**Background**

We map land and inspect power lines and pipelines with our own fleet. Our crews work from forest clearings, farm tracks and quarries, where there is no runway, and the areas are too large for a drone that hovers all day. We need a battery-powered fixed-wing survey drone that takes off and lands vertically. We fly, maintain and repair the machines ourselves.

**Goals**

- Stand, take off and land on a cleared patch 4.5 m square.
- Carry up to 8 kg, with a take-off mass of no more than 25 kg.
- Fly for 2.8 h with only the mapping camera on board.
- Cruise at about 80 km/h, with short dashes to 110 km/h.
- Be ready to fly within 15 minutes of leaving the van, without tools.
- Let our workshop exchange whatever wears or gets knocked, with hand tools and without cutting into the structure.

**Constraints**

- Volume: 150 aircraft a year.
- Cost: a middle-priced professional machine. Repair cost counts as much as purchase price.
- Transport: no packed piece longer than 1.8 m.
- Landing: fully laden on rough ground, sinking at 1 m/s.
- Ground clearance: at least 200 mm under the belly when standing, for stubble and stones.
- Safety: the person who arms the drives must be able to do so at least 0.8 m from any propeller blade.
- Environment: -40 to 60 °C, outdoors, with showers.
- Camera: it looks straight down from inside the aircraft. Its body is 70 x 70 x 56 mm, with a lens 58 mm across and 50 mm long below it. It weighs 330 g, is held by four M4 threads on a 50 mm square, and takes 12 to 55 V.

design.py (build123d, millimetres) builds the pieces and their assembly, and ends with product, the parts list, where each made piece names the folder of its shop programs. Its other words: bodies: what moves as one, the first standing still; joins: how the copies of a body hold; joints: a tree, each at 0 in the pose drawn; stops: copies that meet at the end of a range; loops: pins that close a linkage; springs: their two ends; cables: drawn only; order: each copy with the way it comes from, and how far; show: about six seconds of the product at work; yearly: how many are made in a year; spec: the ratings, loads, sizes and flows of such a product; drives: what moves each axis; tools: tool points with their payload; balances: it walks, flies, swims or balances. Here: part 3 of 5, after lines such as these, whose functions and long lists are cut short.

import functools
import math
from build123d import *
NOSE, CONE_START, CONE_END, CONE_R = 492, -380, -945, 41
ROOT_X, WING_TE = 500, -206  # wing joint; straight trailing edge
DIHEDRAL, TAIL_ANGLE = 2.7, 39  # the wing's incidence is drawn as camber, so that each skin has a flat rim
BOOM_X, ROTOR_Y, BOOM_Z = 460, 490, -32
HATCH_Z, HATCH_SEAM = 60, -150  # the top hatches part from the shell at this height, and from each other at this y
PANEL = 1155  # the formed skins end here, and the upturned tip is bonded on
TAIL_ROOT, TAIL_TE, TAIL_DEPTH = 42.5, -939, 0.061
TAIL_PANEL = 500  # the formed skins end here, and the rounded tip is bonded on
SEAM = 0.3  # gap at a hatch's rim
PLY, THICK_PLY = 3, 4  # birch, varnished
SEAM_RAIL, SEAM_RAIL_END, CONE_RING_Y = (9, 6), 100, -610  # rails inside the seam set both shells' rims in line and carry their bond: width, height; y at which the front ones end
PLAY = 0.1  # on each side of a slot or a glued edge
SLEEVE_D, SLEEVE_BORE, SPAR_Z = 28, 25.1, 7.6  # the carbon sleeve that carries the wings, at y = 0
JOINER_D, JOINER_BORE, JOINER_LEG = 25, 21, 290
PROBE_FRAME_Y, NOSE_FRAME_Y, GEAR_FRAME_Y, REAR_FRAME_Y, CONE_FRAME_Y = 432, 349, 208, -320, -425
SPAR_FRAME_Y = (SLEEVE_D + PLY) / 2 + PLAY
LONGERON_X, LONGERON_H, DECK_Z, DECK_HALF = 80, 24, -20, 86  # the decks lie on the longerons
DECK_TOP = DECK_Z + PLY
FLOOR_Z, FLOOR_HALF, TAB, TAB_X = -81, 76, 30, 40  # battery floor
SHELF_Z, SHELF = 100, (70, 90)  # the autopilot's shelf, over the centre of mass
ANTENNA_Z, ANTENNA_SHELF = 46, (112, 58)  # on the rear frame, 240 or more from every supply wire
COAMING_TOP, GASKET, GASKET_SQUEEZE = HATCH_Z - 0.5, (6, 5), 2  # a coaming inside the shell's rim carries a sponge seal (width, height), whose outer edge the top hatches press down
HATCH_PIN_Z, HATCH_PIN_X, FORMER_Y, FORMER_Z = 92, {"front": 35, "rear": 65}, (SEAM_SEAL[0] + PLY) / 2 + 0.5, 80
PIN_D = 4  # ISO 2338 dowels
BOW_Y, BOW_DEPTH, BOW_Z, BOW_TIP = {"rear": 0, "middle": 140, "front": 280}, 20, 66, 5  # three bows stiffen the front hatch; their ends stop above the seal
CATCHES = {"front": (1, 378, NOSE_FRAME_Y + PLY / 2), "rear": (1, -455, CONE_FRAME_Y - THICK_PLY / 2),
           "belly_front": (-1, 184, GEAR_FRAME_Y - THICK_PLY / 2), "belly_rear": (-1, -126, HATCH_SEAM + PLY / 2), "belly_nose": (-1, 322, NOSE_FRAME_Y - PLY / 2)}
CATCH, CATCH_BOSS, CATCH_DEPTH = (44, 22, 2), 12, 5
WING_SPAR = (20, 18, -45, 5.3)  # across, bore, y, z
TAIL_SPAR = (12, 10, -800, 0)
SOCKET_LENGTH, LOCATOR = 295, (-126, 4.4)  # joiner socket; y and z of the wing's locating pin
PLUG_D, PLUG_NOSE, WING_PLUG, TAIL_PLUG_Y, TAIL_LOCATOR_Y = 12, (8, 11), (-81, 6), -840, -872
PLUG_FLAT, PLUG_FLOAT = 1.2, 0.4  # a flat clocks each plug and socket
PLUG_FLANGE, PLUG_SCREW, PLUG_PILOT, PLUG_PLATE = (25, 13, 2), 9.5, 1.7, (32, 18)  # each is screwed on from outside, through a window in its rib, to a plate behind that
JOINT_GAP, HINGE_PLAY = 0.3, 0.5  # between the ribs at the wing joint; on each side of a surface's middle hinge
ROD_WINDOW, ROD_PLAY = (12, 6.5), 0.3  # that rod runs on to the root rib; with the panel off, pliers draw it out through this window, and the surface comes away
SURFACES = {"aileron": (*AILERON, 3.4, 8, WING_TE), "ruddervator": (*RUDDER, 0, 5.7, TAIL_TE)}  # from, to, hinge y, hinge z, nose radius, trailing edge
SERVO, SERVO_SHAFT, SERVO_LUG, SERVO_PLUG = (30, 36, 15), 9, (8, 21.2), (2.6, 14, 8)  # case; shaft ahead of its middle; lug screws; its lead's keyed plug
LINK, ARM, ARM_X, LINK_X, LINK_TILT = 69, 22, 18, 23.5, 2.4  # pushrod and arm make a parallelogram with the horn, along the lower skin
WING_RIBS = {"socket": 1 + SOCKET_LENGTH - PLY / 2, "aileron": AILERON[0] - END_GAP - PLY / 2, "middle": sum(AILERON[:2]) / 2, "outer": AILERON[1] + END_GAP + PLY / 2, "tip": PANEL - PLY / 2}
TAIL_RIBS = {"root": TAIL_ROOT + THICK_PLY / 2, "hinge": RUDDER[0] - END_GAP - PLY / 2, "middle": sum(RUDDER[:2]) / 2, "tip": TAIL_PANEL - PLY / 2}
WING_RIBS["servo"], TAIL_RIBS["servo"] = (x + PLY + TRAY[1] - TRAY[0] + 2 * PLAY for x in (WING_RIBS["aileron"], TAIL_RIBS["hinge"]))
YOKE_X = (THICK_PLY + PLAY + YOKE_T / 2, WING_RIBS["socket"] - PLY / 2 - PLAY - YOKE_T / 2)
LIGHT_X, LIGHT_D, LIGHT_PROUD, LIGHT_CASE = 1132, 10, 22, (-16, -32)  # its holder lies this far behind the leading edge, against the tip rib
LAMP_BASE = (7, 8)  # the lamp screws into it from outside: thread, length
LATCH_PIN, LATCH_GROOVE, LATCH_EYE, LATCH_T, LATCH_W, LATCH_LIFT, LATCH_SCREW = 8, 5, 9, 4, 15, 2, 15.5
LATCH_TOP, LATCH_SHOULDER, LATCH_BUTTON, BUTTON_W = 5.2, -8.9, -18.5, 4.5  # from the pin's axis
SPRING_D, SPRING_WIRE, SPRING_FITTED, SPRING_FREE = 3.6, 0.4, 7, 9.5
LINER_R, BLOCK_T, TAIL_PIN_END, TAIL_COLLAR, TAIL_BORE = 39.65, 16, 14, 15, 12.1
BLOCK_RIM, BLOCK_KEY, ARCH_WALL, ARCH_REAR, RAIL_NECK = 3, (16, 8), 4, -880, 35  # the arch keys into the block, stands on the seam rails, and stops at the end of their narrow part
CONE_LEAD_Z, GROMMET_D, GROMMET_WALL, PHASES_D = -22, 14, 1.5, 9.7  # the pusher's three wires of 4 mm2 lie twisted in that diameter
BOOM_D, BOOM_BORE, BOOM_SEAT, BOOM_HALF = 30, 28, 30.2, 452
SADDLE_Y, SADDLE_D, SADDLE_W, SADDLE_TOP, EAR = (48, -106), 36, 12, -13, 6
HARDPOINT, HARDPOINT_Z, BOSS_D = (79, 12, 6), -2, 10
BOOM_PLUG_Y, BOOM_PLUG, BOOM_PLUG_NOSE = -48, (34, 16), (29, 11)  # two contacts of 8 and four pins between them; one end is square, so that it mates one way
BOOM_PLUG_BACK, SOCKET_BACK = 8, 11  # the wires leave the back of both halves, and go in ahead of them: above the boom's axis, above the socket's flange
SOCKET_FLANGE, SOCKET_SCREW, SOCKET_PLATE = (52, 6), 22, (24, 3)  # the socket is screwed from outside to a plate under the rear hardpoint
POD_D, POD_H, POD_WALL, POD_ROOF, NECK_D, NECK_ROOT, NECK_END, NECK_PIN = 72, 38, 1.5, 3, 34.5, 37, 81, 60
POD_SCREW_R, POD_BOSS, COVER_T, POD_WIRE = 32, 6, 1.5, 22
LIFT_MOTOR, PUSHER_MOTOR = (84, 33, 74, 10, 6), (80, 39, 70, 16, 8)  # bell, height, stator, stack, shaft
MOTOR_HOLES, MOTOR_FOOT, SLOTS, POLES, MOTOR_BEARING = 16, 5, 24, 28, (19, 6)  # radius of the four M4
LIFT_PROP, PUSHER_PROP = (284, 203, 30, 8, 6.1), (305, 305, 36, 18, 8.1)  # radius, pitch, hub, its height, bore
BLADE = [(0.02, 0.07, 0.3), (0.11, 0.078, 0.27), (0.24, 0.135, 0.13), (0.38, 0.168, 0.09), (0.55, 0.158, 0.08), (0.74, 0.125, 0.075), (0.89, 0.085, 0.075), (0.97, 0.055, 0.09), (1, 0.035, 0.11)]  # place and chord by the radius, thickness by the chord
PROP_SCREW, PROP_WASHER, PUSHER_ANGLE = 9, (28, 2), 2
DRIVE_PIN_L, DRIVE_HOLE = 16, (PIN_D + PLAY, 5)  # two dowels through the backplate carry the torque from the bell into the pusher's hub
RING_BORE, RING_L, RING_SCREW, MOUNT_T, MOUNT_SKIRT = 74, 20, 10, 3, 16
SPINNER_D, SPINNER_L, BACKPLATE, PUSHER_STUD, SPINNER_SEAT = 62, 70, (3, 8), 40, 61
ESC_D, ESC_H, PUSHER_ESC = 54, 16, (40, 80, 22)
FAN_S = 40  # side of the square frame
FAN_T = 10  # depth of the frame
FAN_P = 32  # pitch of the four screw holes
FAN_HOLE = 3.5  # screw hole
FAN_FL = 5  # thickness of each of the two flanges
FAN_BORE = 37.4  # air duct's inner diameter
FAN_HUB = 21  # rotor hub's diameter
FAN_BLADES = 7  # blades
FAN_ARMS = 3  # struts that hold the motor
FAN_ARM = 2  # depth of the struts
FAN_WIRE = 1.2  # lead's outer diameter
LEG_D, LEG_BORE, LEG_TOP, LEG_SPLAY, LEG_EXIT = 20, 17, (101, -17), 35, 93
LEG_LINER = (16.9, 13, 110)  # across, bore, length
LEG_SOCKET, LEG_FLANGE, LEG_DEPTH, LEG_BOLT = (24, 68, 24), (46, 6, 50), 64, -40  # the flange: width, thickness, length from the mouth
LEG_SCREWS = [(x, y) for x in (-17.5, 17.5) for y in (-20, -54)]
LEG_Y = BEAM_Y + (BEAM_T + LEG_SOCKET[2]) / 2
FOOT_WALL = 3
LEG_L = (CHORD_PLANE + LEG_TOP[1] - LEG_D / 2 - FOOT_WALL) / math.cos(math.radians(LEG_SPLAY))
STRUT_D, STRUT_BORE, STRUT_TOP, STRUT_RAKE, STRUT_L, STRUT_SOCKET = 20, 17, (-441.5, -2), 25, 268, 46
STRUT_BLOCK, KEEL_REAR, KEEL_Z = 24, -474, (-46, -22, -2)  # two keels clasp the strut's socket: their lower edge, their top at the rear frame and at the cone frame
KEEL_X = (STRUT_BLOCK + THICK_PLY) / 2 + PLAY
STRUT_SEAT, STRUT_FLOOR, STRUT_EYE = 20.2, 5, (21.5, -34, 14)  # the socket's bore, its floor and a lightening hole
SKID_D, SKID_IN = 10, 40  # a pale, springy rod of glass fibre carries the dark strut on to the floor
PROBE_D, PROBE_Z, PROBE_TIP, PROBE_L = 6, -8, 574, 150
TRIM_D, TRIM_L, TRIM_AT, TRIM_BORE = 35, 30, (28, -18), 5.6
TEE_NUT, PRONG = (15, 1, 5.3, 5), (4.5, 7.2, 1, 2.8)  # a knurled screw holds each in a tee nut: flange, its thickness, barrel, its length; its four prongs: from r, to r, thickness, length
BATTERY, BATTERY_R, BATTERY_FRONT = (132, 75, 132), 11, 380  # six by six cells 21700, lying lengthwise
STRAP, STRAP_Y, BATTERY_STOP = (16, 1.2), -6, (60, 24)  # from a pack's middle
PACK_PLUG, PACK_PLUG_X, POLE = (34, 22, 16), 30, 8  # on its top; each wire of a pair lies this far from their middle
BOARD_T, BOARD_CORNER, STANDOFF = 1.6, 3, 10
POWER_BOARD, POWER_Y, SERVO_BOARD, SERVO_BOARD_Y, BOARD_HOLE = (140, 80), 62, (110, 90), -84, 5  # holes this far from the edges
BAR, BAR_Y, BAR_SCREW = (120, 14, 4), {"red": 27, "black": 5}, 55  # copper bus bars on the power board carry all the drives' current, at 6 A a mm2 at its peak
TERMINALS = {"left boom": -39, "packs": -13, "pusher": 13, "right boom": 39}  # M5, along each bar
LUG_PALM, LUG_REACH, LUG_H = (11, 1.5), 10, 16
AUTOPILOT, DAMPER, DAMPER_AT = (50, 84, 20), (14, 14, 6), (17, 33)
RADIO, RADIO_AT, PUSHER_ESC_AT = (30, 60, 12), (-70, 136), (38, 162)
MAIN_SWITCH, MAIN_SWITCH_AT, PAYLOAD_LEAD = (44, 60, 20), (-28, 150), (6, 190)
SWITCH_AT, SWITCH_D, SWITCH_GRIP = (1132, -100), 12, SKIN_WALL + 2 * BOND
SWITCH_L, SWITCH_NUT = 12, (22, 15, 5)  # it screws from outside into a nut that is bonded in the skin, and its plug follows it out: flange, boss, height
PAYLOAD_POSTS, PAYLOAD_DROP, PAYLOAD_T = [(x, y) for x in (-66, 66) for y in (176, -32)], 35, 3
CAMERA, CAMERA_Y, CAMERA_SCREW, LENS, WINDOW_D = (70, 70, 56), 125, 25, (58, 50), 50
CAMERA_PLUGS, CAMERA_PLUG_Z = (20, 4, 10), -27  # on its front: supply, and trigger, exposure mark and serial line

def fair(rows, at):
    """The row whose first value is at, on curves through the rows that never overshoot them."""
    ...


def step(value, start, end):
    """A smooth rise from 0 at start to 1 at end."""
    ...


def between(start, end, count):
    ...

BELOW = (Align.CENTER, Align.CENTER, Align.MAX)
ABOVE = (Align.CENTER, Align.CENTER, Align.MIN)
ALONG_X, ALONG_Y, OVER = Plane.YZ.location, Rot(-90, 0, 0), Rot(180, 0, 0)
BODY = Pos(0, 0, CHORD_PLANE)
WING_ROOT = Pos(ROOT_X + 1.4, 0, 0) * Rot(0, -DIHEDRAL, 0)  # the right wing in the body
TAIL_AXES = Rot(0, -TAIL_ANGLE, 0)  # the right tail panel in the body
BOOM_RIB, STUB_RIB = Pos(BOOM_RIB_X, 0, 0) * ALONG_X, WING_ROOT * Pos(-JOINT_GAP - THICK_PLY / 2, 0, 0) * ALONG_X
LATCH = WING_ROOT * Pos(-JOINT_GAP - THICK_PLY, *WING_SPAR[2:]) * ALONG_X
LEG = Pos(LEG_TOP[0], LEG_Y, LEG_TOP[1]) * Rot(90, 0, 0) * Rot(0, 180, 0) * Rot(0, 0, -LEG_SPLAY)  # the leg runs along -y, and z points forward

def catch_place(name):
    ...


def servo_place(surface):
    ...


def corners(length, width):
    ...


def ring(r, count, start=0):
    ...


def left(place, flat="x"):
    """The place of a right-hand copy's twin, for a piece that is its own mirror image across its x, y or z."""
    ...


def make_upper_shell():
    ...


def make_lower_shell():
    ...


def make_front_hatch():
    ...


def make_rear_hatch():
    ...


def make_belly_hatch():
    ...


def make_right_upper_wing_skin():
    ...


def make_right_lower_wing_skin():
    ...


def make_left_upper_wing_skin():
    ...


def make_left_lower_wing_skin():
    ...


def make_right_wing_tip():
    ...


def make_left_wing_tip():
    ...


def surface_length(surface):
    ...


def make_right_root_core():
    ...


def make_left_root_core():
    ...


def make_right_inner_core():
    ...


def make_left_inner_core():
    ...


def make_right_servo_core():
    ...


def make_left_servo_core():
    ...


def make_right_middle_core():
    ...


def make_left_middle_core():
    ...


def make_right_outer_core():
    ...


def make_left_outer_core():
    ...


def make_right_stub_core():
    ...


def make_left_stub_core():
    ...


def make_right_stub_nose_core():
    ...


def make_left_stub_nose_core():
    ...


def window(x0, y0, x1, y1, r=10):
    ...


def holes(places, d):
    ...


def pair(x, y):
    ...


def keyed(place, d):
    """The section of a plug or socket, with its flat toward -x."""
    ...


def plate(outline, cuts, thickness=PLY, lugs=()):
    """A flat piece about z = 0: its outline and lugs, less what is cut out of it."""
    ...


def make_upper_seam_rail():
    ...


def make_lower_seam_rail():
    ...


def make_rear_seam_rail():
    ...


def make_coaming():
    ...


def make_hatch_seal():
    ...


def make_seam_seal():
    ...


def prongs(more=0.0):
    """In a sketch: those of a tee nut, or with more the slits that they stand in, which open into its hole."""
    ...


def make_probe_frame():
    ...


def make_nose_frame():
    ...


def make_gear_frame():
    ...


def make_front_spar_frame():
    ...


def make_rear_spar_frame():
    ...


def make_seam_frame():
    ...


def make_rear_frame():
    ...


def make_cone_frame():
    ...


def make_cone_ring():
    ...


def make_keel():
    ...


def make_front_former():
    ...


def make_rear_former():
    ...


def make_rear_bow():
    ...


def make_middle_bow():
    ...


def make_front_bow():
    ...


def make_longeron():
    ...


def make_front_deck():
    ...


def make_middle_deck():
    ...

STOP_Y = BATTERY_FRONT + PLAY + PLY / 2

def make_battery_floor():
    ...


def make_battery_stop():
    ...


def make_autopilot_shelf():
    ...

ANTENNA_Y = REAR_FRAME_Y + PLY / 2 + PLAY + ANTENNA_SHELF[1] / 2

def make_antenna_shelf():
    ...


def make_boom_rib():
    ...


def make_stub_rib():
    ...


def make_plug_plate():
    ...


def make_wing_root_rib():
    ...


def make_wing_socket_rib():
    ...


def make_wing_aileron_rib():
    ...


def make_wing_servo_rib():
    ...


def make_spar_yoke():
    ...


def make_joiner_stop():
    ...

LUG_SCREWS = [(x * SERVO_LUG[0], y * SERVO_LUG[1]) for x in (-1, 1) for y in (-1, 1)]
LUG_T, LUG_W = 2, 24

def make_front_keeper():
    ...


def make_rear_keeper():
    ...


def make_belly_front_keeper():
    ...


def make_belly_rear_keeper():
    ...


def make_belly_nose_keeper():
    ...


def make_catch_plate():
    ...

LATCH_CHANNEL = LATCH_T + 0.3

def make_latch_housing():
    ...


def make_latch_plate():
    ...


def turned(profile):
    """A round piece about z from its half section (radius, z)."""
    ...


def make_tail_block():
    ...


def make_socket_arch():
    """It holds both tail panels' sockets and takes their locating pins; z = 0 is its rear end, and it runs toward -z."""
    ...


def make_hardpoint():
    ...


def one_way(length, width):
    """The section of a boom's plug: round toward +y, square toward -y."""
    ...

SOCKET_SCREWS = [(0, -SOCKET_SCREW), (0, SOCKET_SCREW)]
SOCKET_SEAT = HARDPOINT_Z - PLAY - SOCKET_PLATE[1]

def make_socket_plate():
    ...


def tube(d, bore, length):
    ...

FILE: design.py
def make_propeller_washer():
    return plate(holes([(0, 0)], PROP_WASHER[0])[0], holes(pair(PROP_SCREW, 0), 3.3) + holes([(0, 0)], LIFT_MOTOR[4] + 0.3), PROP_WASHER[1])


# ---------------------------------------------------------------- pusher mount; z points aft from the end of the cone
RING_PROFILE = [(RING_BORE / 2, SEAM), (RING_BORE / 2, -RING_L), (LINER_R, -RING_L), (LINER_R, SEAM)]
MOUNT_PROFILE = [(7, SEAM + MOUNT_T), (7, SEAM), (RING_BORE / 2 - 3, SEAM), (RING_BORE / 2 - 3, -MOUNT_SKIRT), (RING_BORE / 2 - 0.55, -MOUNT_SKIRT), (RING_BORE / 2 - 0.05, 0.5 - MOUNT_SKIRT),
                 (RING_BORE / 2 - 0.05, SEAM), (LINER_R, SEAM), (LINER_R, SEAM + MOUNT_T)]
MOUNT_VENTS, VENT_D = ring(-CONE_LEAD_Z, 4)[:3], 14
RADIAL_SCREWS = [Rot(0, 0, a) * Pos(LINER_R, 0, -RING_SCREW) * ALONG_X for a in (45, 135, 225, 315)]
BACKPLATE_PROFILE = [(PUSHER_PROP[4] / 2, 0), (SPINNER_D / 2, 0), (SPINNER_D / 2, BACKPLATE[0]), (SPINNER_D / 2 - 2.6, BACKPLATE[0]), (SPINNER_D / 2 - 2.6, BACKPLATE[0] + 1.5),
                     (PUSHER_PROP[2] / 2 - 3, BACKPLATE[0] + 1.5), (PUSHER_PROP[2] / 2 - 3, BACKPLATE[1]), (PUSHER_PROP[4] / 2, BACKPLATE[1])]


def make_firewall_ring():
    blank = turned(RING_PROFILE)
    with BuildPart() as part:
        add(blank)
        with Locations(*RADIAL_SCREWS):
            Cylinder(1.65, 10, mode=Mode.SUBTRACT)
    return part.part


def make_motor_mount():
    blank = turned(MOUNT_PROFILE)
    with BuildPart() as part:
        add(blank)
        with Locations(*RADIAL_SCREWS):
            Cylinder(1.5, 18, mode=Mode.SUBTRACT)  # tapped M3
        with BuildSketch():
            add(holes(ring(MOTOR_HOLES, 4, 45), 4.3) + holes(MOUNT_VENTS, VENT_D) + holes([(0, CONE_LEAD_Z)], GROMMET_D))  # motor screws; cooling air; leads
        extrude(amount=2 * MOUNT_T, mode=Mode.SUBTRACT)
    return part.part


def make_spinner_backplate():
    blank = turned(BACKPLATE_PROFILE)
    with BuildPart() as part:
        add(blank)
        with Locations(*pair(PROP_SCREW, 0)):
            Cylinder(DRIVE_HOLE[0] / 2, BACKPLATE[1], align=ABOVE, mode=Mode.SUBTRACT)
    return part.part


def make_spinner():
    radius = lambda z: SPINNER_D / 2 * (1 - (z / (SPINNER_L + 3.5)) ** 2.2) ** 0.9
    outside, inside = [(radius(z), z) for z in between(0, SPINNER_L, 8)], [(radius(z) - 2.4, z) for z in between(0, 35, 4)]
    with BuildPart() as part:
        with BuildSketch(Plane.XZ):
            with BuildLine():
                Spline(*outside)
                Polyline(outside[-1], (3, SPINNER_L), (3, SPINNER_SEAT), (1.7, SPINNER_SEAT), (1.7, 33 + inside[-1][0]), inside[-1])
                Spline(*inside)
                Line(inside[0], outside[0])
            make_face()
        revolve(axis=Axis.Z)
        with BuildSketch(Plane.YZ):
            with Locations((0, 10)):
                SlotOverall(38, 29, rotation=90)  # the blades leave here
            add(window(-14.5, -1, 14.5, 10, 0))
        extrude(amount=SPINNER_D, both=True, mode=Mode.SUBTRACT)
    return part.part


# ---------------------------------------------------------------- legs
def leg_tube(d, bore, length):
    with BuildPart() as part:
        with BuildSketch(Plane.XZ):
            Circle(d / 2)
            Circle(bore / 2, mode=Mode.SUBTRACT)
        extrude(amount=length)
        with Locations((0, LEG_BOLT, 0)):
            Cylinder(2.15, 2 * LEG_D, mode=Mode.SUBTRACT)
    return part.part


def make_leg():
    return leg_tube(LEG_D, LEG_BORE, LEG_L)


def make_leg_liner():
    return leg_tube(*LEG_LINER)


def leg_socket_outline():
    width, length, _ = LEG_SOCKET
    with BuildSketch() as sketch:
        add([window(-width / 2, -LEG_DEPTH, width / 2, length - LEG_DEPTH, 0), window(-LEG_FLANGE[0] / 2, -LEG_DEPTH, LEG_FLANGE[0] / 2, LEG_FLANGE[2] - LEG_DEPTH, 0)])
        fillet(sketch.vertices().filter_by(lambda v: abs(v.Y - LEG_FLANGE[2] + LEG_DEPTH) < 0.01 and abs(v.X) < width / 2 + 0.01), 7.5)
    return sketch.sketch


def make_leg_socket():
    (width, length, thickness), outline = LEG_SOCKET, leg_socket_outline()
    with BuildPart() as part:
        extrude(Pos(0, 0, -thickness / 2) * outline, amount=LEG_FLANGE[1], dir=(0, 0, 1))
        with Locations((0, length / 2 - LEG_DEPTH, 0)):
            Box(width, length, thickness)
        with Locations(ALONG_Y):
            Cylinder(LEG_D / 2 + 0.1, length, align=BELOW, mode=Mode.SUBTRACT)
        with Locations((0, LEG_BOLT, 0)):
            Cylinder(2.15, 2 * thickness, mode=Mode.SUBTRACT)
        with Locations(*LEG_SCREWS):
            Cylinder(2, 2 * thickness, mode=Mode.SUBTRACT)  # tapped M4
    return part.part


def strut_socket_outline():
    """From the side, the strut along -y; its slanted face lies on the cone frame."""
    rake, half = math.radians(STRUT_RAKE), STRUT_BLOCK / 2
    on_frame = lambda y: ((CONE_FRAME_Y - THICK_PLY / 2 - PLAY - STRUT_TOP[0] - y * math.sin(rake)) / math.cos(rake), y)
    return Face(Wire.make_polygon([(-half, STRUT_FLOOR), (-half, -STRUT_SOCKET), on_frame(-STRUT_SOCKET), on_frame(STRUT_FLOOR)]))


def make_strut_socket():
    outline = strut_socket_outline()
    with BuildPart() as part:
        extrude(outline, amount=STRUT_BLOCK / 2, both=True)
        with Locations(STRUT_EYE[:2]):
            Cylinder(STRUT_EYE[2] / 2, STRUT_BLOCK, mode=Mode.SUBTRACT)
        with Locations(ALONG_Y):
            Cylinder(2, STRUT_FLOOR, align=ABOVE, mode=Mode.SUBTRACT)  # tapped M4
            Cylinder(STRUT_SEAT / 2, STRUT_SOCKET, align=BELOW, mode=Mode.SUBTRACT)
    return part.part


STRUT_PLUG_PROFILE = [(SKID_D / 2 + 0.05, -3), (STRUT_D / 2 - 1, -3), (STRUT_D / 2, -2), (STRUT_D / 2, 0), (STRUT_BORE / 2 - 0.05, 0), (STRUT_BORE / 2 - 0.05, SKID_IN), (SKID_D / 2 + 0.05, SKID_IN)]


def make_strut_plug():
    return turned(STRUT_PLUG_PROFILE)


# ---------------------------------------------------------------- boards and payload plate
def board(size, cuts=()):
    with BuildPart() as part:
        with BuildSketch():
            RectangleRounded(*size, BOARD_CORNER)
            add([*holes(corners(*size), 3.2), *cuts], mode=Mode.SUBTRACT)
        extrude(amount=BOARD_T)
    return part.part


BAR_SCREWS, TERMINAL_SCREWS = ([(x, y) for y in BAR_Y.values() for x in places] for places in ((BAR_SCREW, -BAR_SCREW), TERMINALS.values()))


def make_power_board():
    return board(POWER_BOARD, holes(BAR_SCREWS, 3.2) + holes(TERMINAL_SCREWS, 5.3))


def bus_bar_blank():
    return plate(window(-BAR[0] / 2, -BAR[1] / 2, BAR[0] / 2, BAR[1] / 2, 2), [], BAR[2])


def make_bus_bar():
    blank = bus_bar_blank()
    with BuildPart() as part:
        add(blank)
        with Locations(*((x, 0) for x in TERMINALS.values())):
            Cylinder(2.5, 10, mode=Mode.SUBTRACT)  # tapped M5
        with Locations(*pair(BAR_SCREW, 0)):
            Cylinder(1.5, 10, mode=Mode.SUBTRACT)  # tapped M3
    return part.part


def make_servo_board():
    return board(SERVO_BOARD)


def make_trim_weight():
    with BuildPart() as part:
        Cylinder(TRIM_D / 2, TRIM_L, align=ABOVE)
        Cylinder(TRIM_BORE / 2, TRIM_L, align=ABOVE, mode=Mode.SUBTRACT)
    return part.part


WINDOW_T = 2


def make_camera_window():
    return plate(holes([(0, 0)], WINDOW_D - 2 * PLAY)[0], [], WINDOW_T)


CAMERA_SCREWS = [(x * CAMERA_SCREW, CAMERA_Y + y * CAMERA_SCREW) for x in (-1, 1) for y in (-1, 1)]


def make_payload_plate():
    (x0, y1), (_, y0) = PAYLOAD_POSTS[:2]
    windows = [window(x0 + 18, low, -x0 - 18, high) for low, high in ((y1 - 12, y1 + 30), (y0 + 12, y0 + 56), (y0 + 70, CAMERA_Y - 42))] + holes([(0, CAMERA_Y)], 44)
    return plate(window(x0 - 8, y0 - 8, 8 - x0, y1 + 8, 8), holes(PAYLOAD_POSTS + CAMERA_SCREWS, 4.4) + windows, PAYLOAD_T)


# ---------------------------------------------------------------- bought: carbon tubes
SLEEVE_HALF = ROOT_X + 0.3
WING_SPAR_L, TAIL_SPAR_L = WING_RIBS["outer"] + PLY / 2, TAIL_RIBS["middle"] + PLY / 2 - TAIL_ROOT
ROD_START = {"aileron": 0, "ruddervator": CONE_R + ROD_PLAY}  # the body shuts it in at this end, and the tip at the other
ROD_L = {"aileron": PANEL - PLY - ROD_PLAY, "ruddervator": TAIL_PANEL + 9 - ROD_PLAY - ROD_START["ruddervator"]}


def make_joiner():
    """Moulded with the wing's dihedral; the bend stops it in the sleeve."""
    inner = Vector(-JOINER_LEG, 0, 0).rotate(Axis.Y, DIHEDRAL)
    with BuildPart() as part:
        with BuildLine() as path:
            FilletPolyline((JOINER_LEG, 0, 0), (0, 0, 0), inner, radius=20)
        with BuildSketch(Plane.YZ.offset(JOINER_LEG)):
            Circle(JOINER_D / 2)
            Circle(JOINER_BORE / 2, mode=Mode.SUBTRACT)
        sweep(path=path.wire())
    return part.part


def make_boom():
    slot = Pos(0, BOOM_PLUG_Y) * one_way(*(size + 2 * PLAY for size in BOOM_PLUG))
    with BuildPart() as part:
        with BuildSketch(Plane.XZ):
            Circle(BOOM_D / 2)
            Circle(BOOM_BORE / 2, mode=Mode.SUBTRACT)
        extrude(amount=BOOM_HALF, both=True)
        extrude(slot, amount=BOOM_D, dir=(0, 0, 1), mode=Mode.SUBTRACT)
        with Locations(*((0, y) for y in (ROTOR_Y - NECK_PIN, *SADDLE_Y, NECK_PIN - ROTOR_Y))):
            Cylinder(1.6, BOOM_D, align=BELOW, mode=Mode.SUBTRACT)
    return part.part


# ---------------------------------------------------------------- bought: motors and propellers; z = 0 is a motor's foot
def bearing_levels(motor):
    return 2, motor[1] - 9 - MOTOR_BEARING[1]

def make_motor_base(motor):
    _, height, stator, _, _ = motor
    with BuildPart() as part:
        with BuildSketch():
            Circle(stator / 2 - 1)
            add(holes(ring(POD_WIRE + 1, 4), GROMMET_D + 5) + holes(ring(MOTOR_HOLES, 4, 45), 4), mode=Mode.SUBTRACT)
        extrude(amount=MOTOR_FOOT)
        Cylinder(12, height - 9, align=ABOVE)
        Cylinder(MOTOR_BEARING[0] / 2 - 1.5, height, align=ABOVE, mode=Mode.SUBTRACT)
        with Locations((0, 0, 0), (0, 0, bearing_levels(motor)[1])):
            Cylinder(MOTOR_BEARING[0] / 2, MOTOR_BEARING[1] + 2, align=ABOVE, mode=Mode.SUBTRACT)
    return part.part


def make_motor_windings(motor):
    _, height, stator, stack, _ = motor
    with BuildPart() as part:
        with Locations((0, 0, (height + 1) / 2)):
            Cylinder(stator / 2, stack)
            Cylinder(stator / 2 - 1.5, stack + 7)
            with PolarLocations(stator / 2 - 6, SLOTS, 180 / SLOTS):
                Box(14, 1.4, height, mode=Mode.SUBTRACT)
            Cylinder(stator / 2 - 17, height, mode=Mode.SUBTRACT)
            Cylinder(stator / 2 - 17, stack - 2)
            Cylinder(12, height, mode=Mode.SUBTRACT)
    return part.part


def make_motor_bearing(motor):
    with BuildPart() as part:
        Cylinder(MOTOR_BEARING[0] / 2, MOTOR_BEARING[1], align=ABOVE)
        Cylinder(motor[4] / 2, MOTOR_BEARING[1], align=ABOVE, mode=Mode.SUBTRACT)
        with BuildSketch(Plane.XY, Plane.XY.offset(MOTOR_BEARING[1])):
            Circle(MOTOR_BEARING[0] / 2 - 1.3)
            Circle(motor[4] / 2 + 1.3, mode=Mode.SUBTRACT)
        extrude(amount=0.3, both=True, mode=Mode.SUBTRACT)  # shields
    return part.part


def make_motor_bell(motor):
    d, height, stator, stack, shaft = motor
    with BuildPart() as part:
        with BuildSketch(Plane.XY.offset(MOTOR_FOOT + 1)):
            Circle(d / 2)
            Circle(stator / 2 + 2.7, mode=Mode.SUBTRACT)
        extrude(amount=height - MOTOR_FOOT - 4)
        with BuildSketch(Plane.XY.offset(height - 3)):
            Circle(d / 2)
            with PolarLocations(d / 4 + 5, 6, 30):
                SlotOverall(d / 4 - 3, 11, mode=Mode.SUBTRACT)  # air windows
        extrude(amount=-2.5)
        chamfer(part.edges().filter_by(GeomType.CIRCLE).group_by(Axis.Z)[-1].sort_by(SortBy.LENGTH)[-1], 2)
        with Locations((0, 0, (height + 1) / 2)), PolarLocations(stator / 2 + 1.7, POLES):
            Box(2.6, 6.4, stack)  # magnets
        with Locations((0, 0, height)):
            Cylinder(14, 8.5, align=BELOW)
            Cylinder(shaft / 2 - 0.02, height - 0.6, align=BELOW)
            if motor == LIFT_MOTOR:
                Cylinder(shaft / 2, LIFT_PROP[3] + PROP_WASHER[1], align=ABOVE)
                with Locations(*pair(PROP_SCREW, 0)):
                    Cylinder(1.5, 8, align=BELOW, mode=Mode.SUBTRACT)
            else:
                Cylinder(shaft / 2, PUSHER_STUD, align=ABOVE)
                with Locations(*pair(PROP_SCREW, 0)):
                    Cylinder(DRIVE_HOLE[0] / 2, DRIVE_HOLE[1], align=BELOW, mode=Mode.SUBTRACT)
                with Locations((0, 0, PUSHER_STUD)):
                    Cylinder(1.5, 10, align=BELOW, mode=Mode.SUBTRACT)
        with Locations((0, 0, 1)):
            Cylinder(shaft / 2 + 1.2, 0.9, align=ABOVE)  # circlip
    return part.part


def make_propeller(prop, hand):
    """Along x, on z = 0. It pushes toward +z when it turns anticlockwise (hand 1) or clockwise (-1) seen from there."""
    radius, pitch, hub, height, bore = prop
    sections = []
    for place in [BLADE[0][0] + (1 - BLADE[0][0]) * math.sin(a) / math.sin(1.3) for a in between(0, 1.3, 9)]:
        chord, thickness = fair(BLADE, place)
        chord, high, camber = chord * radius, chord * radius * thickness, 0.45 * step(place, 0.1, 0.3)
        angle = math.atan(pitch / (2 * math.pi * radius * max(place, 0.3))) * step(place, 0, 0.24)
        at = lambda y, z: Vector(place * radius, hand * (y * math.cos(angle) - z * math.sin(angle)), height / 2 + y * math.sin(angle) + z * math.cos(angle))
        upper, lower = ([at(0.42 * chord, side * high / 5), at(0.15 * chord, (side * 0.8 + camber) * high), at(-0.58 * chord, side * 0.3)] for side in (1, -1))
        sections.append(Wire([Edge.make_bezier(*upper), Edge.make_line(upper[-1], lower[-1]), Edge.make_bezier(*lower[::-1]), Edge.make_line(lower[0], upper[0])]))
    with BuildPart() as part:
        Cylinder(hub / 2, height, rotation=(0, 0, 90), align=ABOVE)
        with PolarLocations(0, 2):
            add(Solid.make_loft(sections))
        Cylinder(bore / 2, 3 * height, mode=Mode.SUBTRACT)
        with Locations(*((x, y, height) for x, y in pair(PROP_SCREW, 0))):
            d, deep = (3.2, height) if prop == LIFT_PROP else DRIVE_HOLE
            Cylinder(d / 2, deep, align=BELOW, mode=Mode.SUBTRACT)
    return part.part


# ---------------------------------------------------------------- bought: servos and links
def make_servo_case():
    with BuildPart() as part:
        Box(*SERVO)
        fillet(part.edges().filter_by(Axis.X), 2)
        with BuildSketch():
            RectangleRounded(LUG_W, 2 * SERVO_LUG[1] + 6, 2)
            add(holes(LUG_SCREWS, 2.4), mode=Mode.SUBTRACT)
        extrude(amount=LUG_T / 2, both=True)
        with Locations(Pos(SERVO[0] / 2, SERVO_SHAFT, 0) * ALONG_X):
            Cylinder(3, 8, align=BELOW, mode=Mode.SUBTRACT)
        with Locations((-(SERVO[0] + SERVO_PLUG[0]) / 2, 0, 0)):
            Box(*SERVO_PLUG)
    return part.part


def make_servo_output():
    """The splined shaft along z, with its arm toward -y."""
    with BuildPart() as part:
        with BuildSketch():
            Circle(4.5)
            with Locations((0, -ARM / 2)):
                SlotCenterToCenter(ARM, 6.6, rotation=90)
            add(holes([(0, -ARM)], 2.6), mode=Mode.SUBTRACT)
        extrude(amount=1.5, both=True)
        Cylinder(2.97, ARM_X - SERVO[0] / 2 + 7.9, align=BELOW)
    return part.part


BALL_D = 5


def make_pushrod():
    with BuildPart() as part:
        with BuildSketch(Plane.YZ):
            add(holes([(0, 0), (LINK, 0)], 7.5))
        extrude(amount=1.6, both=True)
        with Locations(Pos(0, LINK / 2, 0) * ALONG_Y):
            Cylinder(1.5, LINK - 6)
        with Locations(*(Pos(0, y, 0) * ALONG_Y for y in (11, LINK - 11))):
            Cylinder(2.4, 14)
        with Locations((0, 0, 0), (0, LINK, 0)):
            Sphere(BALL_D / 2 + 0.04, rotation=(0, 90, 0), mode=Mode.SUBTRACT)
    return part.part


def make_ball_stud():
    """z = 0 is its shoulder."""
    rise = LINK_X - ARM_X - 1.5
    with BuildPart() as part:
        Cylinder(1.25, 6, align=BELOW)
        Cylinder(1.2, rise, align=ABOVE)
        with BuildSketch():
            RegularPolygon(2.25, 6, major_radius=False)
        extrude(amount=1.2)
        with Locations((0, 0, rise)):
            Sphere(BALL_D / 2)
    return part.part


# ---------------------------------------------------------------- bought: plugs and equipment
def connector(length, side):
    """The body and flange of a plug (1) or socket (-1); z = 0 is its mating face, and the flange seats at the back of its rib."""
    body = keyed((0, 0), PLUG_D)
    with BuildPart() as part:
        extrude(body, amount=length, dir=(0, 0, side))
        with BuildSketch(Plane.XY.offset(side * THICK_PLY)):
            SlotOverall(*PLUG_FLANGE[:2])
            add(holes(pair(PLUG_SCREW, 0), 2.4), mode=Mode.SUBTRACT)
        extrude(amount=-side * PLUG_FLANGE[2])
    return part.part


def make_plug():
    body, (d, length) = connector(14, 1), PLUG_NOSE
    with BuildPart() as part:
        add(body)
        Cylinder(d / 2, length, align=BELOW)
        chamfer(part.edges().group_by(Axis.Z)[0], 1)
    return part.part


def make_socket():
    body, (d, length) = connector(18, -1), PLUG_NOSE
    with BuildPart() as part:
        add(body)
        Cylinder(d / 2 + PLUG_FLOAT, length + 0.5, align=BELOW, mode=Mode.SUBTRACT)
    return part.part


SOCKET_MOUTH, PLUG_TIP = SOCKET_SEAT - SOCKET_FLANGE[1], 1


def make_boom_plug():
    """Its collar lies on the boom."""
    crown, shoulder = BOOM_Z + BOOM_D / 2, SADDLE_TOP - 0.5
    body, collar, nose = one_way(*BOOM_PLUG), one_way(BOOM_PLUG[0] + 4, BOOM_PLUG[1]), one_way(*BOOM_PLUG_NOSE)
    with BuildPart() as part:
        for section, low, high in ((body, BOOM_Z + BOOM_PLUG_BACK, crown), (collar, crown, shoulder), (nose, shoulder, PLUG_TIP)):
            extrude(Pos(0, 0, low) * section, amount=high - low, dir=(0, 0, 1))
        chamfer(part.edges().group_by(Axis.Z)[-1], 1)
    return part.part


def make_boom_socket():
    body, mouth = one_way(*BOOM_PLUG), one_way(*(size + 2 * PLUG_FLOAT for size in BOOM_PLUG_NOSE))
    with BuildPart() as part:
        with BuildSketch(Plane.XY.offset(SOCKET_MOUTH)):
            RectangleRounded(BOOM_PLUG[1], SOCKET_FLANGE[0], 5.5)
            add(holes(SOCKET_SCREWS, 3.6), mode=Mode.SUBTRACT)
        extrude(amount=SOCKET_FLANGE[1], dir=(0, 0, 1))
        extrude(Pos(0, 0, SOCKET_SEAT) * body, amount=SOCKET_BACK, dir=(0, 0, 1))
        extrude(Pos(0, 0, SOCKET_MOUTH) * mouth, amount=PLUG_TIP + 0.5 - SOCKET_MOUTH, dir=(0, 0, 1), mode=Mode.SUBTRACT)
    return part.part


def make_lug(barrel):
    """A ring lug whose barrel stands up beside it, toward +x."""
    with BuildPart() as part:
        with BuildSketch():
            Circle(LUG_PALM[0] / 2)
            add(window(0, -barrel / 2 + 1, LUG_REACH, barrel / 2 - 1, 0))
            Circle(2.65, mode=Mode.SUBTRACT)
        extrude(amount=LUG_PALM[1])
        with Locations((LUG_REACH, 0, 0)):
            Cylinder(barrel / 2, LUG_H, align=ABOVE)
    return part.part


def make_grommet(hole, panel):
    """Its flange lies on z = 0."""
    seat, bore = hole / 2 - 0.05, hole / 2 - GROMMET_WALL
    return turned([(bore, 1.5), (seat + 1, 1.5), (seat + 1, 0), (seat, 0), (seat, -panel - 1), (bore, -panel - 1)])


def make_light():
    with BuildPart() as part:
        with Locations((0, 0, LIGHT_PROUD)):
            Cylinder(LIGHT_D / 2, LIGHT_PROUD - LIGHT_CASE[0], align=BELOW)
        fillet(part.edges().group_by(Axis.Z)[-1], LIGHT_D / 2 - 0.5)
        with Locations((0, 0, LIGHT_CASE[0])):
            Cylinder(LAMP_BASE[0] / 2, LAMP_BASE[1], align=BELOW)
    return part.part


def make_light_holder():
    with BuildPart() as part:
        with BuildSketch(Plane.XY.offset(LIGHT_CASE[0])):
            add(window(-LIGHT_D / 2 - 1, -LIGHT_D / 2 - 0.5, PANEL - PLY - PLAY - LIGHT_X, LIGHT_D / 2 + 0.5, 0.5))
        extrude(amount=LIGHT_CASE[1] - LIGHT_CASE[0])
        with Locations((0, 0, LIGHT_CASE[0])):
            Cylinder(LAMP_BASE[0] / 2, LAMP_BASE[1] + 2, align=BELOW, mode=Mode.SUBTRACT)
    return part.part


def make_probe():
    with BuildPart() as part:
        Cylinder(PROBE_D / 2, PROBE_L, align=BELOW)
        fillet(part.edges().group_by(Axis.Z)[-1], 1.8)
        Cylinder(0.8, PROBE_L, align=BELOW, mode=Mode.SUBTRACT)
    return part.part


def make_case(size, r=3):
    """The housing of an electronic unit, standing on z = 0."""
    with BuildPart() as part:
        Box(*size, align=ABOVE)
        fillet(part.edges().filter_by(Axis.Z), r)
    return part.part


def make_battery():
    with BuildPart() as part:
        Box(*BATTERY, align=ABOVE)
        fillet(part.edges().filter_by(Axis.Y), BATTERY_R)
        with Locations((PACK_PLUG_X, (PACK_PLUG[1] - BATTERY[1]) / 2, BATTERY[2])):
            Box(*PACK_PLUG, align=ABOVE)
    return part.part


def make_puck(d, height):
    with BuildPart() as part:
        Cylinder(d / 2, height, align=ABOVE)
        chamfer(part.edges().group_by(Axis.Z)[-1], 1)
    return part.part


ESC_SUPPLY, ESC_SUPPLY_Z, ESC_PHASES = (14, 6, 10), 14, (13, 12, 11)  # a keyed plug toward the boom; on top, a block for the three bullet plugs of 5, which pass the grommet one by one


def make_lift_controller():
    body = make_puck(ESC_D, ESC_H)
    with BuildPart() as part:
        add(body)
        with Locations((0, 1 - (ESC_D + ESC_SUPPLY[1]) / 2, ESC_SUPPLY_Z)):
            Box(*ESC_SUPPLY)
        with Locations((-POD_WIRE, 0, ESC_H - 1)):
            Box(*ESC_PHASES, align=ABOVE)
    return part.part


FAN_SCREWS = [(x * FAN_P / 2, y * FAN_P / 2) for x in (-1, 1) for y in (-1, 1)]


def make_pusher_controller():
    body = make_case(PUSHER_ESC)
    with BuildPart() as part:
        add(body)
        with Locations((0, 0, PUSHER_ESC[2])), GridLocations(5, 0, 5, 1):
            Box(3.4, PUSHER_ESC[1], 18, mode=Mode.SUBTRACT)  # cooling fins
        with Locations(*((x, y, PUSHER_ESC[2]) for x, y in FAN_SCREWS)):
            Cylinder(1.5, 8, align=BELOW, mode=Mode.SUBTRACT)
    return part.part


def make_fan_frame():
    with BuildPart() as frame:
        with BuildSketch(Plane.XY, Plane.XY.offset(FAN_T - FAN_FL)):
            RectangleRounded(FAN_S, FAN_S, (FAN_S - FAN_P) * 0.42)
        extrude(amount=FAN_FL)
        with Locations((0, 0, FAN_T / 2)):
            Cylinder(FAN_S / 2 - 0.2, FAN_T)
            Cylinder(FAN_BORE / 2, FAN_T, mode=Mode.SUBTRACT)
        with Locations((0, 0, FAN_ARM / 2)):
            Cylinder(FAN_HUB / 2, FAN_ARM)  # motor's base, with the circuit board inside
        reach = (FAN_BORE + 1 - FAN_HUB) / 2 + 1
        for k in range(FAN_ARMS):
            with Locations(Location((0, 0, 0), (0, 0, 360 / FAN_ARMS * k - 90)) * Location((FAN_HUB / 2 - 1 + reach / 2, 0, FAN_ARM / 2))):
                Box(reach, 2 * FAN_WIRE + 1.4, FAN_ARM)
        with Locations(*[(x, y, FAN_T / 2) for x in (-FAN_P / 2, FAN_P / 2) for y in (-FAN_P / 2, FAN_P / 2)]):
            Cylinder(FAN_HOLE / 2, FAN_T, mode=Mode.SUBTRACT)
        with Locations((0, -FAN_HUB / 2 + 1 - FAN_S / 2, FAN_WIRE / 2)):
            Box(2 * FAN_WIRE + 0.1, FAN_S, FAN_WIRE + 0.1, mode=Mode.SUBTRACT)  # the leads' channel, out through the flange
    return frame.part


def make_fan_rotor():
    low, high = FAN_ARM + 0.4, FAN_T - 0.5
    tall, tip = high - low - 0.8, FAN_BORE / 2 - 0.012 * FAN_S - 0.1
    with BuildPart() as blade:
        for r, lean in ((FAN_HUB / 2 - 0.6, 48), (tip + 2, 28)):
            c, s = math.cos(math.radians(lean)), math.sin(math.radians(lean))
            half = tall / s / 2 * 0.94
            with BuildSketch(Plane((r, 0, (low + high) / 2), (0, c, s), (1, 0, 0))):
                with BuildLine():
                    ThreePointArc((-half, 0), (0, half * 0.14 + 0.5 + FAN_S / 150), (half, 0))
                    ThreePointArc((half, 0), (0, half * 0.14), (-half, 0))
                make_face()
        loft()
        with Locations((0, 0, (low + high) / 2)):
            Cylinder(tip, high - low, mode=Mode.INTERSECT)
    with BuildPart() as rotor:
        with Locations((0, 0, (low + high) / 2)):
            Cylinder(FAN_HUB / 2, high - low)
        fillet(rotor.edges().group_by(Axis.Z)[-1], FAN_HUB * 0.04)
        for k in range(FAN_BLADES):
            add(blade.part.rotate(Axis.Z, 360 / FAN_BLADES * k))
    return rotor.part


def make_fan_leads():
    start, end = -FAN_HUB / 2 + 0.9, -FAN_S / 2 - 12  # the first 12 mm of about 300
    with BuildPart() as leads:
        with Locations(*[Location((x, (start + end) / 2, FAN_WIRE / 2), (90, 0, 0)) for x in (-FAN_WIRE / 2, FAN_WIRE / 2)]):
            Cylinder(FAN_WIRE / 2 - 0.02, start - end)
    return leads.part


def make_radio():
    body = make_case(RADIO)
    with BuildPart() as part:
        add(body)
        with Locations((0, RADIO[1] / 2 - 8, 0)):
            Cylinder(4, 70, align=ABOVE)  # aerial
    return part.part


def make_camera():
    body = make_case(CAMERA, 6)
    with BuildPart() as part:
        with Locations((0, 0, -CAMERA[2])):
            add(body)
            Cylinder(LENS[0] / 2, LENS[1], align=BELOW)
        with Locations((0, 0, -CAMERA[2] - LENS[1])):
            Cylinder(LENS[0] / 2 - 6, 6, mode=Mode.SUBTRACT)
        with Locations((PAYLOAD_LEAD[0], (CAMERA[1] + CAMERA_PLUGS[1]) / 2, CAMERA_PLUG_Z)):
            Box(*CAMERA_PLUGS)
        with GridLocations(2 * CAMERA_SCREW, 2 * CAMERA_SCREW, 2, 2):
            Cylinder(2, 8, align=BELOW, mode=Mode.SUBTRACT)
    return part.part


def make_strap():
    half, height = BATTERY[0] / 2 + PLAY, BATTERY[2] + PLY
    with BuildPart() as part:
        with BuildSketch(Plane.XZ):
            for more, mode in ((STRAP[1], Mode.ADD), (0, Mode.SUBTRACT)):
                add((window(-half - more, 0, half + more, height + more, BATTERY_R + more) + window(-half - more, -more, half + more, height / 2, more)).face(), mode=mode)
        extrude(amount=STRAP[0] / 2, both=True)
    return part.part


def make_foot(d):
    """A cap for the end of a tube, which stands on z = 0."""
    with BuildPart() as part:
        Cylinder(d / 2 + FOOT_WALL, 1.5 * d, align=ABOVE)
        Sphere(d / 2 + FOOT_WALL, arc_size2=0, align=BELOW)
        Cylinder(d / 2, 1.5 * d, align=ABOVE, mode=Mode.SUBTRACT)
    return part.part


def make_switch():
    with BuildPart() as part:
        for d, low, high in ((SWITCH_D, -SWITCH_L, 0), (SWITCH_D + 3, 0, 2), (8, 2, 3.5)):
            with Locations((0, 0, low)):
                Cylinder(d / 2, high - low, align=ABOVE)
        with Locations((0, 0, -SWITCH_L)):
            Box(8, 5, 6, align=BELOW)  # its lead's keyed plug
    return part.part


def make_switch_nut():
    flange, boss, height = SWITCH_NUT
    return turned([(SWITCH_D / 2, 0), (SWITCH_D / 2, -height), (boss / 2, -height), (boss / 2, -1), (flange / 2, -1), (flange / 2, 0)])


# ---------------------------------------------------------------- bought: fasteners; a screw's head bears on z = 0
def make_cap_screw(d, length):
    with BuildPart() as part:
        Cylinder({3: 5.5, 4: 7}[d] / 2, d, align=ABOVE)
        Cylinder(d / 2, length, align=BELOW)
        with BuildSketch(Plane.XY.offset(d)):
            RegularPolygon({3: 2.5, 4: 3}[d] / 2, 6, major_radius=False)
        extrude(amount=-0.55 * d, mode=Mode.SUBTRACT)
    return part.part


def make_button_screw(d, length):
    head, height = 1.9 * d, 0.55 * d
    with BuildPart() as part:
        with BuildSketch(Plane.XZ):
            with BuildLine():
                Polyline((0.45 * d, height), (0, height), (0, -length), (d / 2, -length), (d / 2, 0), (head / 2, 0), (head / 2, 0.12 * d))
                RadiusArc((head / 2, 0.12 * d), (0.45 * d, height), -d)
            make_face()
        revolve(axis=Axis.Z)
        with BuildSketch(Plane.XY.offset(height)):
            RegularPolygon({3: 2, 4: 2.5, 5: 3}[d] / 2, 6, major_radius=False)
        extrude(amount=-0.35 * d, mode=Mode.SUBTRACT)
    return part.part


def make_tapping_screw():
    return turned([(0, 1.8), (1.4, 1.8), (2.1, 1.1), (2.1, 0), (1.1, 0), (1.1, -4.75), (0.1, -6.5), (0, -6.5)])


def make_thumb_screw(length, height):
    with BuildPart() as part:
        with Locations((0, 0, height)):
            Cylinder(8, 3.5, align=BELOW)
            chamfer(part.edges(), 0.4)
            with PolarLocations(8, 24):
                Box(0.7, 0.7, 8, rotation=(0, 0, 45), mode=Mode.SUBTRACT)  # straight knurl
        Cylinder(4, height - 1, align=ABOVE)
        Cylinder(2, length, align=BELOW)
    return part.part


def make_hexagon(flats, thread, height):
    """A nut or a standoff."""
    with BuildPart() as part:
        with BuildSketch():
            RegularPolygon(flats / 2, 6, major_radius=False)
            Circle(thread / 2, mode=Mode.SUBTRACT)
        extrude(amount=height)
    return part.part


def make_tee_nut():
    """Its flange bears on z = 0."""
    (flange, thickness, barrel, length), tines = TEE_NUT, prongs()
    with BuildPart() as part:
        Cylinder(flange / 2, thickness, align=ABOVE)
        Cylinder(barrel / 2, length, align=BELOW)
        for tine in tines:
            extrude(tine, amount=PRONG[3], dir=(0, 0, -1))
        Cylinder(2, 3 * length, mode=Mode.SUBTRACT)
    return part.part


def make_insert():
    return turned([(2, 0), (2, -6), (2.5, -6), (2.5, 0)])


# ---------------------------------------------------------------- where everything goes
def one(*places):
    return [BODY * place for place in places]


def both(*places, flat="x"):
    """The right-hand copies, then their twins on the left."""
    return one(*places, *(left(place, flat) for place in places))


def copies(piece, places):
    return [place * piece for place in places]


def across(y):
    return Pos(0, y, 0) * Rot(90, 0, 0)


def rib(panel, x):
    return panel * Pos(x, 0, 0) * ALONG_X


def each(frames, places):
    return [frame * place for frame in frames for place in places]


def spots(points, z=0, turn=Pos()):
    return [Pos(x, y, z) * turn for x, y in points]


def surface_places(surface, k):
    """The k-th length from the middle, inboard and outboard; its top end is toward the middle."""
    start, end, y, z, _, rear = SURFACES[surface]
    middle = PANELS[surface] * Pos((start + end) / 2, y, z) * ALONG_X * Rot(0, 0, math.degrees(math.atan2(z, y - rear)))
    return [middle * turn * Pos(0, 0, PLAY / 2 - k * surface_length(surface)) for turn in (Pos(), OVER)]


JOINER = WING_ROOT * Pos(SPAR_Z * math.tan(math.radians(DIHEDRAL / 2)), 0, SPAR_Z)  # its bend lies where the axes of sleeve and socket meet
PANELS = {"aileron": WING_ROOT, "ruddervator": TAIL_AXES}
SERVOS = [panel * servo_place(surface) for surface, panel in PANELS.items()]
LINK_ENDS = [(SERVO_SHAFT, -ARM), (SERVO_SHAFT - LINK, -ARM)]  # on the servo's arm, and on the horn
PODS = [Pos(BOOM_X, ROTOR_Y, BOOM_Z), Pos(BOOM_X, -ROTOR_Y, BOOM_Z) * Rot(0, 0, 180)]
LIFT_FEET = [pod * Pos(0, 0, POD_H / 2) for pod in PODS]
LIFT_SEATS = both(*(foot * Pos(0, 0, LIFT_MOTOR[1]) * Rot(0, 0, 90) for foot in LIFT_FEET))  # front right, rear right, front left, rear left
CONE_END_AXES = across(CONE_END)
PUSHER_FOOT = CONE_END_AXES * Pos(0, 0, SEAM + MOUNT_T)
PUSHER_SEAT = PUSHER_FOOT * Pos(0, 0, PUSHER_MOTOR[1]) * Rot(0, 0, PUSHER_ANGLE)
PUSHER_HUB = BACKPLATE[1] + PUSHER_PROP[3]
CATCH_PLACES = [catch_place(name) for name in CATCHES]
BOARD_Z = DECK_TOP + STANDOFF
BOARD_POSTS = [(x, at + y) for size, at in ((POWER_BOARD, POWER_Y), (SERVO_BOARD, SERVO_BOARD_Y)) for x, y in corners(*size)]
PAYLOAD_Z = DECK_Z - PAYLOAD_DROP - PAYLOAD_T
LEG_BOLT_END = LEG * Pos(0, LEG_BOLT, GEAR_FRAME_Y - THICK_PLY / 2 - LEG_Y) * OVER
YOKES = [rib(WING_ROOT, x) * Pos(0, SPAR_Z, 0) * Rot(0, 0, math.degrees(math.atan2(WING_SPAR[3] - SPAR_Z, WING_SPAR[2]))) for x in YOKE_X]
BOOM_SOCKET = Pos(BOOM_X, BOOM_PLUG_Y, 0)
BAR_TOP = BOARD_Z + BOARD_T + BAR[2]
LUGS = {(name, colour): Pos(x, POWER_Y + y, BAR_TOP) * Rot(0, 0, 180 * (x < 0)) for colour, y in BAR_Y.items() for name, x in TERMINALS.items()}
PILOT_Z = SHELF_Z + PLY + DAMPER[2]
TRIM = across(PROBE_FRAME_Y - PLY / 2) * Pos(*TRIM_AT)
LEAD_PLUGS = [WING_ROOT * Pos(0, *WING_PLUG) * ALONG_X, TAIL_AXES * Pos(TAIL_ROOT, TAIL_PLUG_Y, 0) * ALONG_X]
LEAD_SOCKETS = each(LEAD_PLUGS, [Pos(0, 0, -JOINT_GAP)])
PLUG_SCREWS = spots(pair(PLUG_SCREW, 0), PLUG_FLANGE[2] - THICK_PLY)  # of a socket
FAN_SEAT = Pos(*PUSHER_ESC_AT, DECK_TOP + PUSHER_ESC[2])
HATCH_PINS = [Pos(x, HATCH_SEAM + way * (FORMER_Y + PLY / 2), HATCH_PIN_Z) * Rot(90 * way, 0, 0) for name, way in (("front", 1), ("rear", -1)) for x in (HATCH_PIN_X[name], -HATCH_PIN_X[name])]

if __name__ == "__main__":
    assembly = Compound(children=[
        BODY * make_lower_shell(),  # Lower shell-1
        BODY * make_upper_shell(),  # Upper shell-1
        BODY * make_front_hatch(),  # Front hatch-1
        BODY * make_rear_hatch(),  # Rear hatch-1
        BODY * make_belly_hatch(),  # Belly hatch-1
        BODY * across(PROBE_FRAME_Y) * make_probe_frame(),  # Probe frame-1
        BODY * across(NOSE_FRAME_Y) * make_nose_frame(),  # Nose frame-1
        BODY * across(GEAR_FRAME_Y) * make_gear_frame(),  # Gear frame-1
        BODY * across(SPAR_FRAME_Y) * make_front_spar_frame(),  # Front spar frame-1
        BODY * across(-SPAR_FRAME_Y) * make_rear_spar_frame(),  # Rear spar frame-1
        BODY * across(HATCH_SEAM) * make_seam_frame(),  # Seam frame-1
        BODY * across(REAR_FRAME_Y) * make_rear_frame(),  # Rear frame-1
        BODY * across(CONE_FRAME_Y) * make_cone_frame(),  # Cone frame-1
        BODY * across(CONE_RING_Y) * make_cone_ring(),  # Cone ring-1
        *copies(make_upper_seam_rail(), both(Pos(0, 0, SEAM_RAIL[1] / 4), flat="z")),  # Upper seam rail
        *copies(make_lower_seam_rail(), both(Pos(0, 0, -SEAM_RAIL[1] / 4), flat="z")),  # Lower seam rail
        *copies(make_rear_seam_rail(), both(Pos(), flat="z")),  # Rear seam rail
        BODY * Pos(0, 0, COAMING_TOP - PLY / 2) * make_coaming(),  # Coaming-1
        BODY * Pos(0, 0, COAMING_TOP + PLAY + GASKET[1] / 2) * make_hatch_seal(),  # Hatch seal-1
        BODY * across(HATCH_SEAM) * make_seam_seal(),  # Seam seal-1
        BODY * across(HATCH_SEAM + FORMER_Y) * make_front_former(),  # Front former-1
        BODY * across(HATCH_SEAM - FORMER_Y) * make_rear_former(),  # Rear former-1
        BODY * across(BOW_Y["rear"]) * make_rear_bow(),  # Rear bow-1
        BODY * across(BOW_Y["middle"]) * make_middle_bow(),  # Middle bow-1
        BODY * across(BOW_Y["front"]) * make_front_bow(),  # Front bow-1
        *copies(make_longeron(), both(rib(Pos(), LONGERON_X), flat="z")),  # Longeron
        *copies(make_keel(), both(rib(Pos(), KEEL_X), flat="z")),  # Keel
        BODY * Pos(0, 0, DECK_Z + PLY / 2) * make_front_deck(),  # Front deck-1
        BODY * Pos(0, 0, DECK_Z + PLY / 2) * make_middle_deck(),  # Middle deck-1
        BODY * Pos(0, 0, FLOOR_Z + PLY / 2) * make_battery_floor(),  # Battery floor-1
        BODY * Pos(0, 0, FLOOR_Z + PLY) * across(STOP_Y) * make_battery_stop(),  # Battery stop-1
        BODY * Pos(0, 0, SHELF_Z + PLY / 2) * make_autopilot_shelf(),  # Autopilot shelf-1
        BODY * Pos(0, ANTENNA_Y, ANTENNA_Z + PLY / 2) * make_antenna_shelf(),  # Antenna shelf-1
        BODY * Pos(-SLEEVE_HALF, 0, SPAR_Z) * ALONG_X * tube(SLEEVE_D, SLEEVE_BORE, 2 * SLEEVE_HALF),  # Spar sleeve-1
        *copies(make_boom_rib(), both(BOOM_RIB, flat="z")),  # Boom rib
        *copies(make_stub_rib(), both(STUB_RIB, flat="z")),  # Stub rib
        *copies(make_hardpoint(), both(*(Pos(BOOM_X, y, HARDPOINT_Z) for y in SADDLE_Y), flat="y")),  # Hardpoint
        *copies(make_latch_housing(), both(LATCH)),  # Latch housing
        *copies(make_latch_plate(), both(LATCH * Pos(0, 0, -LATCH_CHANNEL / 2))),  # Latch plate
        *copies(tube(SPRING_D, SPRING_D - 2 * SPRING_WIRE, SPRING_FITTED), both(LATCH * Pos(0, LATCH_TOP, -LATCH_CHANNEL / 2) * ALONG_Y)),  # Latch spring
        *copies(make_button_screw(3, 10), both(*each([LATCH], spots(pair(LATCH_SCREW, 0), THICK_PLY)))),  # Latch screw, thread lock
        *copies(make_socket(), both(*LEAD_SOCKETS, flat="y")),  # Servo lead socket
        *copies(make_plug_plate(), both(LEAD_SOCKETS[0] * Pos(0, 0, -1.5 * THICK_PLY), *each(LEAD_PLUGS, [Pos(0, 0, 1.5 * THICK_PLY)]), flat="y")),  # Plug plate
        *copies(make_tapping_screw(), both(*each([*LEAD_SOCKETS, *each(LEAD_PLUGS, [OVER])], PLUG_SCREWS))),  # Plug screw
        BODY * make_right_stub_core(),  # Right stub core-1
        BODY * make_left_stub_core(),  # Left stub core-1
        BODY * make_right_stub_nose_core(),  # Right stub nose core-1
        BODY * make_left_stub_nose_core(),  # Left stub nose core-1
        *copies(make_socket_plate(), both(BOOM_SOCKET * Pos(0, 0, SOCKET_SEAT + SOCKET_PLATE[1] / 2), flat="z")),  # Socket plate
        *copies(make_boom_socket(), both(BOOM_SOCKET)),  # Boom socket
        *copies(make_button_screw(3, 10), both(*each([BOOM_SOCKET], spots(SOCKET_SCREWS, SOCKET_MOUTH, OVER)))),  # Boom socket screw, nylon patch
        BODY * CATCH_PLACES[0] * make_front_keeper(),  # Front keeper-1
        BODY * CATCH_PLACES[1] * make_rear_keeper(),  # Rear keeper-1
        BODY * CATCH_PLACES[2] * make_belly_front_keeper(),  # Belly front keeper-1
        BODY * CATCH_PLACES[3] * make_belly_rear_keeper(),  # Belly rear keeper-1
        BODY * CATCH_PLACES[4] * make_belly_nose_keeper(),  # Belly nose keeper-1
        *copies(make_insert(), one(*each(CATCH_PLACES, [Pos(0, 0, -CATCH_DEPTH)]))),  # Keeper insert
        *copies(make_catch_plate(), one(*CATCH_PLACES)),  # Catch plate
        *copies(make_thumb_screw(12, 3.5), one(*each(CATCH_PLACES, [Pos(0, 0, PLAY + CATCH[2])]))),  # Hatch screw
        *copies(tube(PIN_D, 0, 10), one(*HATCH_PINS)),  # Hatch pin
        BODY * across(TAIL_SPAR[2]) * make_tail_block(),  # Tail block-1
        *copies(make_grommet(GROMMET_D, POD_ROOF), both(*each(LIFT_FEET, [Pos(0, -POD_WIRE, 0)])) + one(PUSHER_FOOT * Pos(0, CONE_LEAD_Z, 0))),  # Motor grommet
        BODY * across(ARCH_REAR) * make_socket_arch(),  # Socket arch-1
        # wings
        BODY * WING_ROOT * make_right_upper_wing_skin(),  # Right upper wing skin-1

        BODY * WING_ROOT * make_right_lower_wing_skin(),  # Right lower wing skin-1
        BODY * WING_ROOT * make_right_wing_tip(),  # Right wing tip-1
        BODY * left(WING_ROOT) * make_left_upper_wing_skin(),  # Left upper wing skin-1
        BODY * left(WING_ROOT) * make_left_lower_wing_skin(),  # Left lower wing skin-1
        BODY * left(WING_ROOT) * make_left_wing_tip(),  # Left wing tip-1
        BODY * WING_ROOT * make_right_root_core(),  # Right root core-1
        BODY * WING_ROOT * make_right_inner_core(),  # Right inner core-1
        BODY * WING_ROOT * make_right_servo_core(),  # Right servo core-1
        BODY * WING_ROOT * make_right_middle_core(),  # Right middle core-1
        BODY * WING_ROOT * make_right_outer_core(),  # Right outer core-1
        BODY * left(WING_ROOT) * make_left_root_core(),  # Left root core-1
        BODY * left(WING_ROOT) * make_left_inner_core(),  # Left inner core-1
        BODY * left(WING_ROOT) * make_left_servo_core(),  # Left servo core-1
        BODY * left(WING_ROOT) * make_left_middle_core(),  # Left middle core-1
        BODY * left(WING_ROOT) * make_left_outer_core(),  # Left outer core-1
        *copies(make_joiner(), both(JOINER, flat="y")),  # Wing joiner
        *copies(make_joiner_stop(), both(*(JOINER * Rot(0, a, 0) * Pos(JOINER_LEG + SEAM + PLY / 2, 0, 0) * ALONG_X for a in (0, 180 + DIHEDRAL)))),  # Joiner stop
        *copies(tube(SLEEVE_D, SLEEVE_BORE, SOCKET_LENGTH), both(WING_ROOT * Pos(1, 0, SPAR_Z) * ALONG_X)),  # Joiner socket
        *copies(tube(*WING_SPAR[:2], WING_SPAR_L), both(WING_ROOT * Pos(0, *WING_SPAR[2:]) * ALONG_X)),  # Wing spar
        *copies(make_spar_yoke(), both(*YOKES, flat="z")),  # Spar yoke
        *copies(make_wing_root_rib(), both(rib(WING_ROOT, THICK_PLY / 2), flat="z")),  # Wing root rib
        *copies(make_wing_socket_rib(), both(rib(WING_ROOT, WING_RIBS["socket"]), flat="z")),  # Wing socket rib
        *copies(make_wing_aileron_rib(), both(rib(WING_ROOT, WING_RIBS["aileron"]), flat="z")),  # Wing aileron rib
        *copies(make_wing_servo_rib(), both(rib(WING_ROOT, WING_RIBS["servo"]), flat="z")),  # Wing servo rib
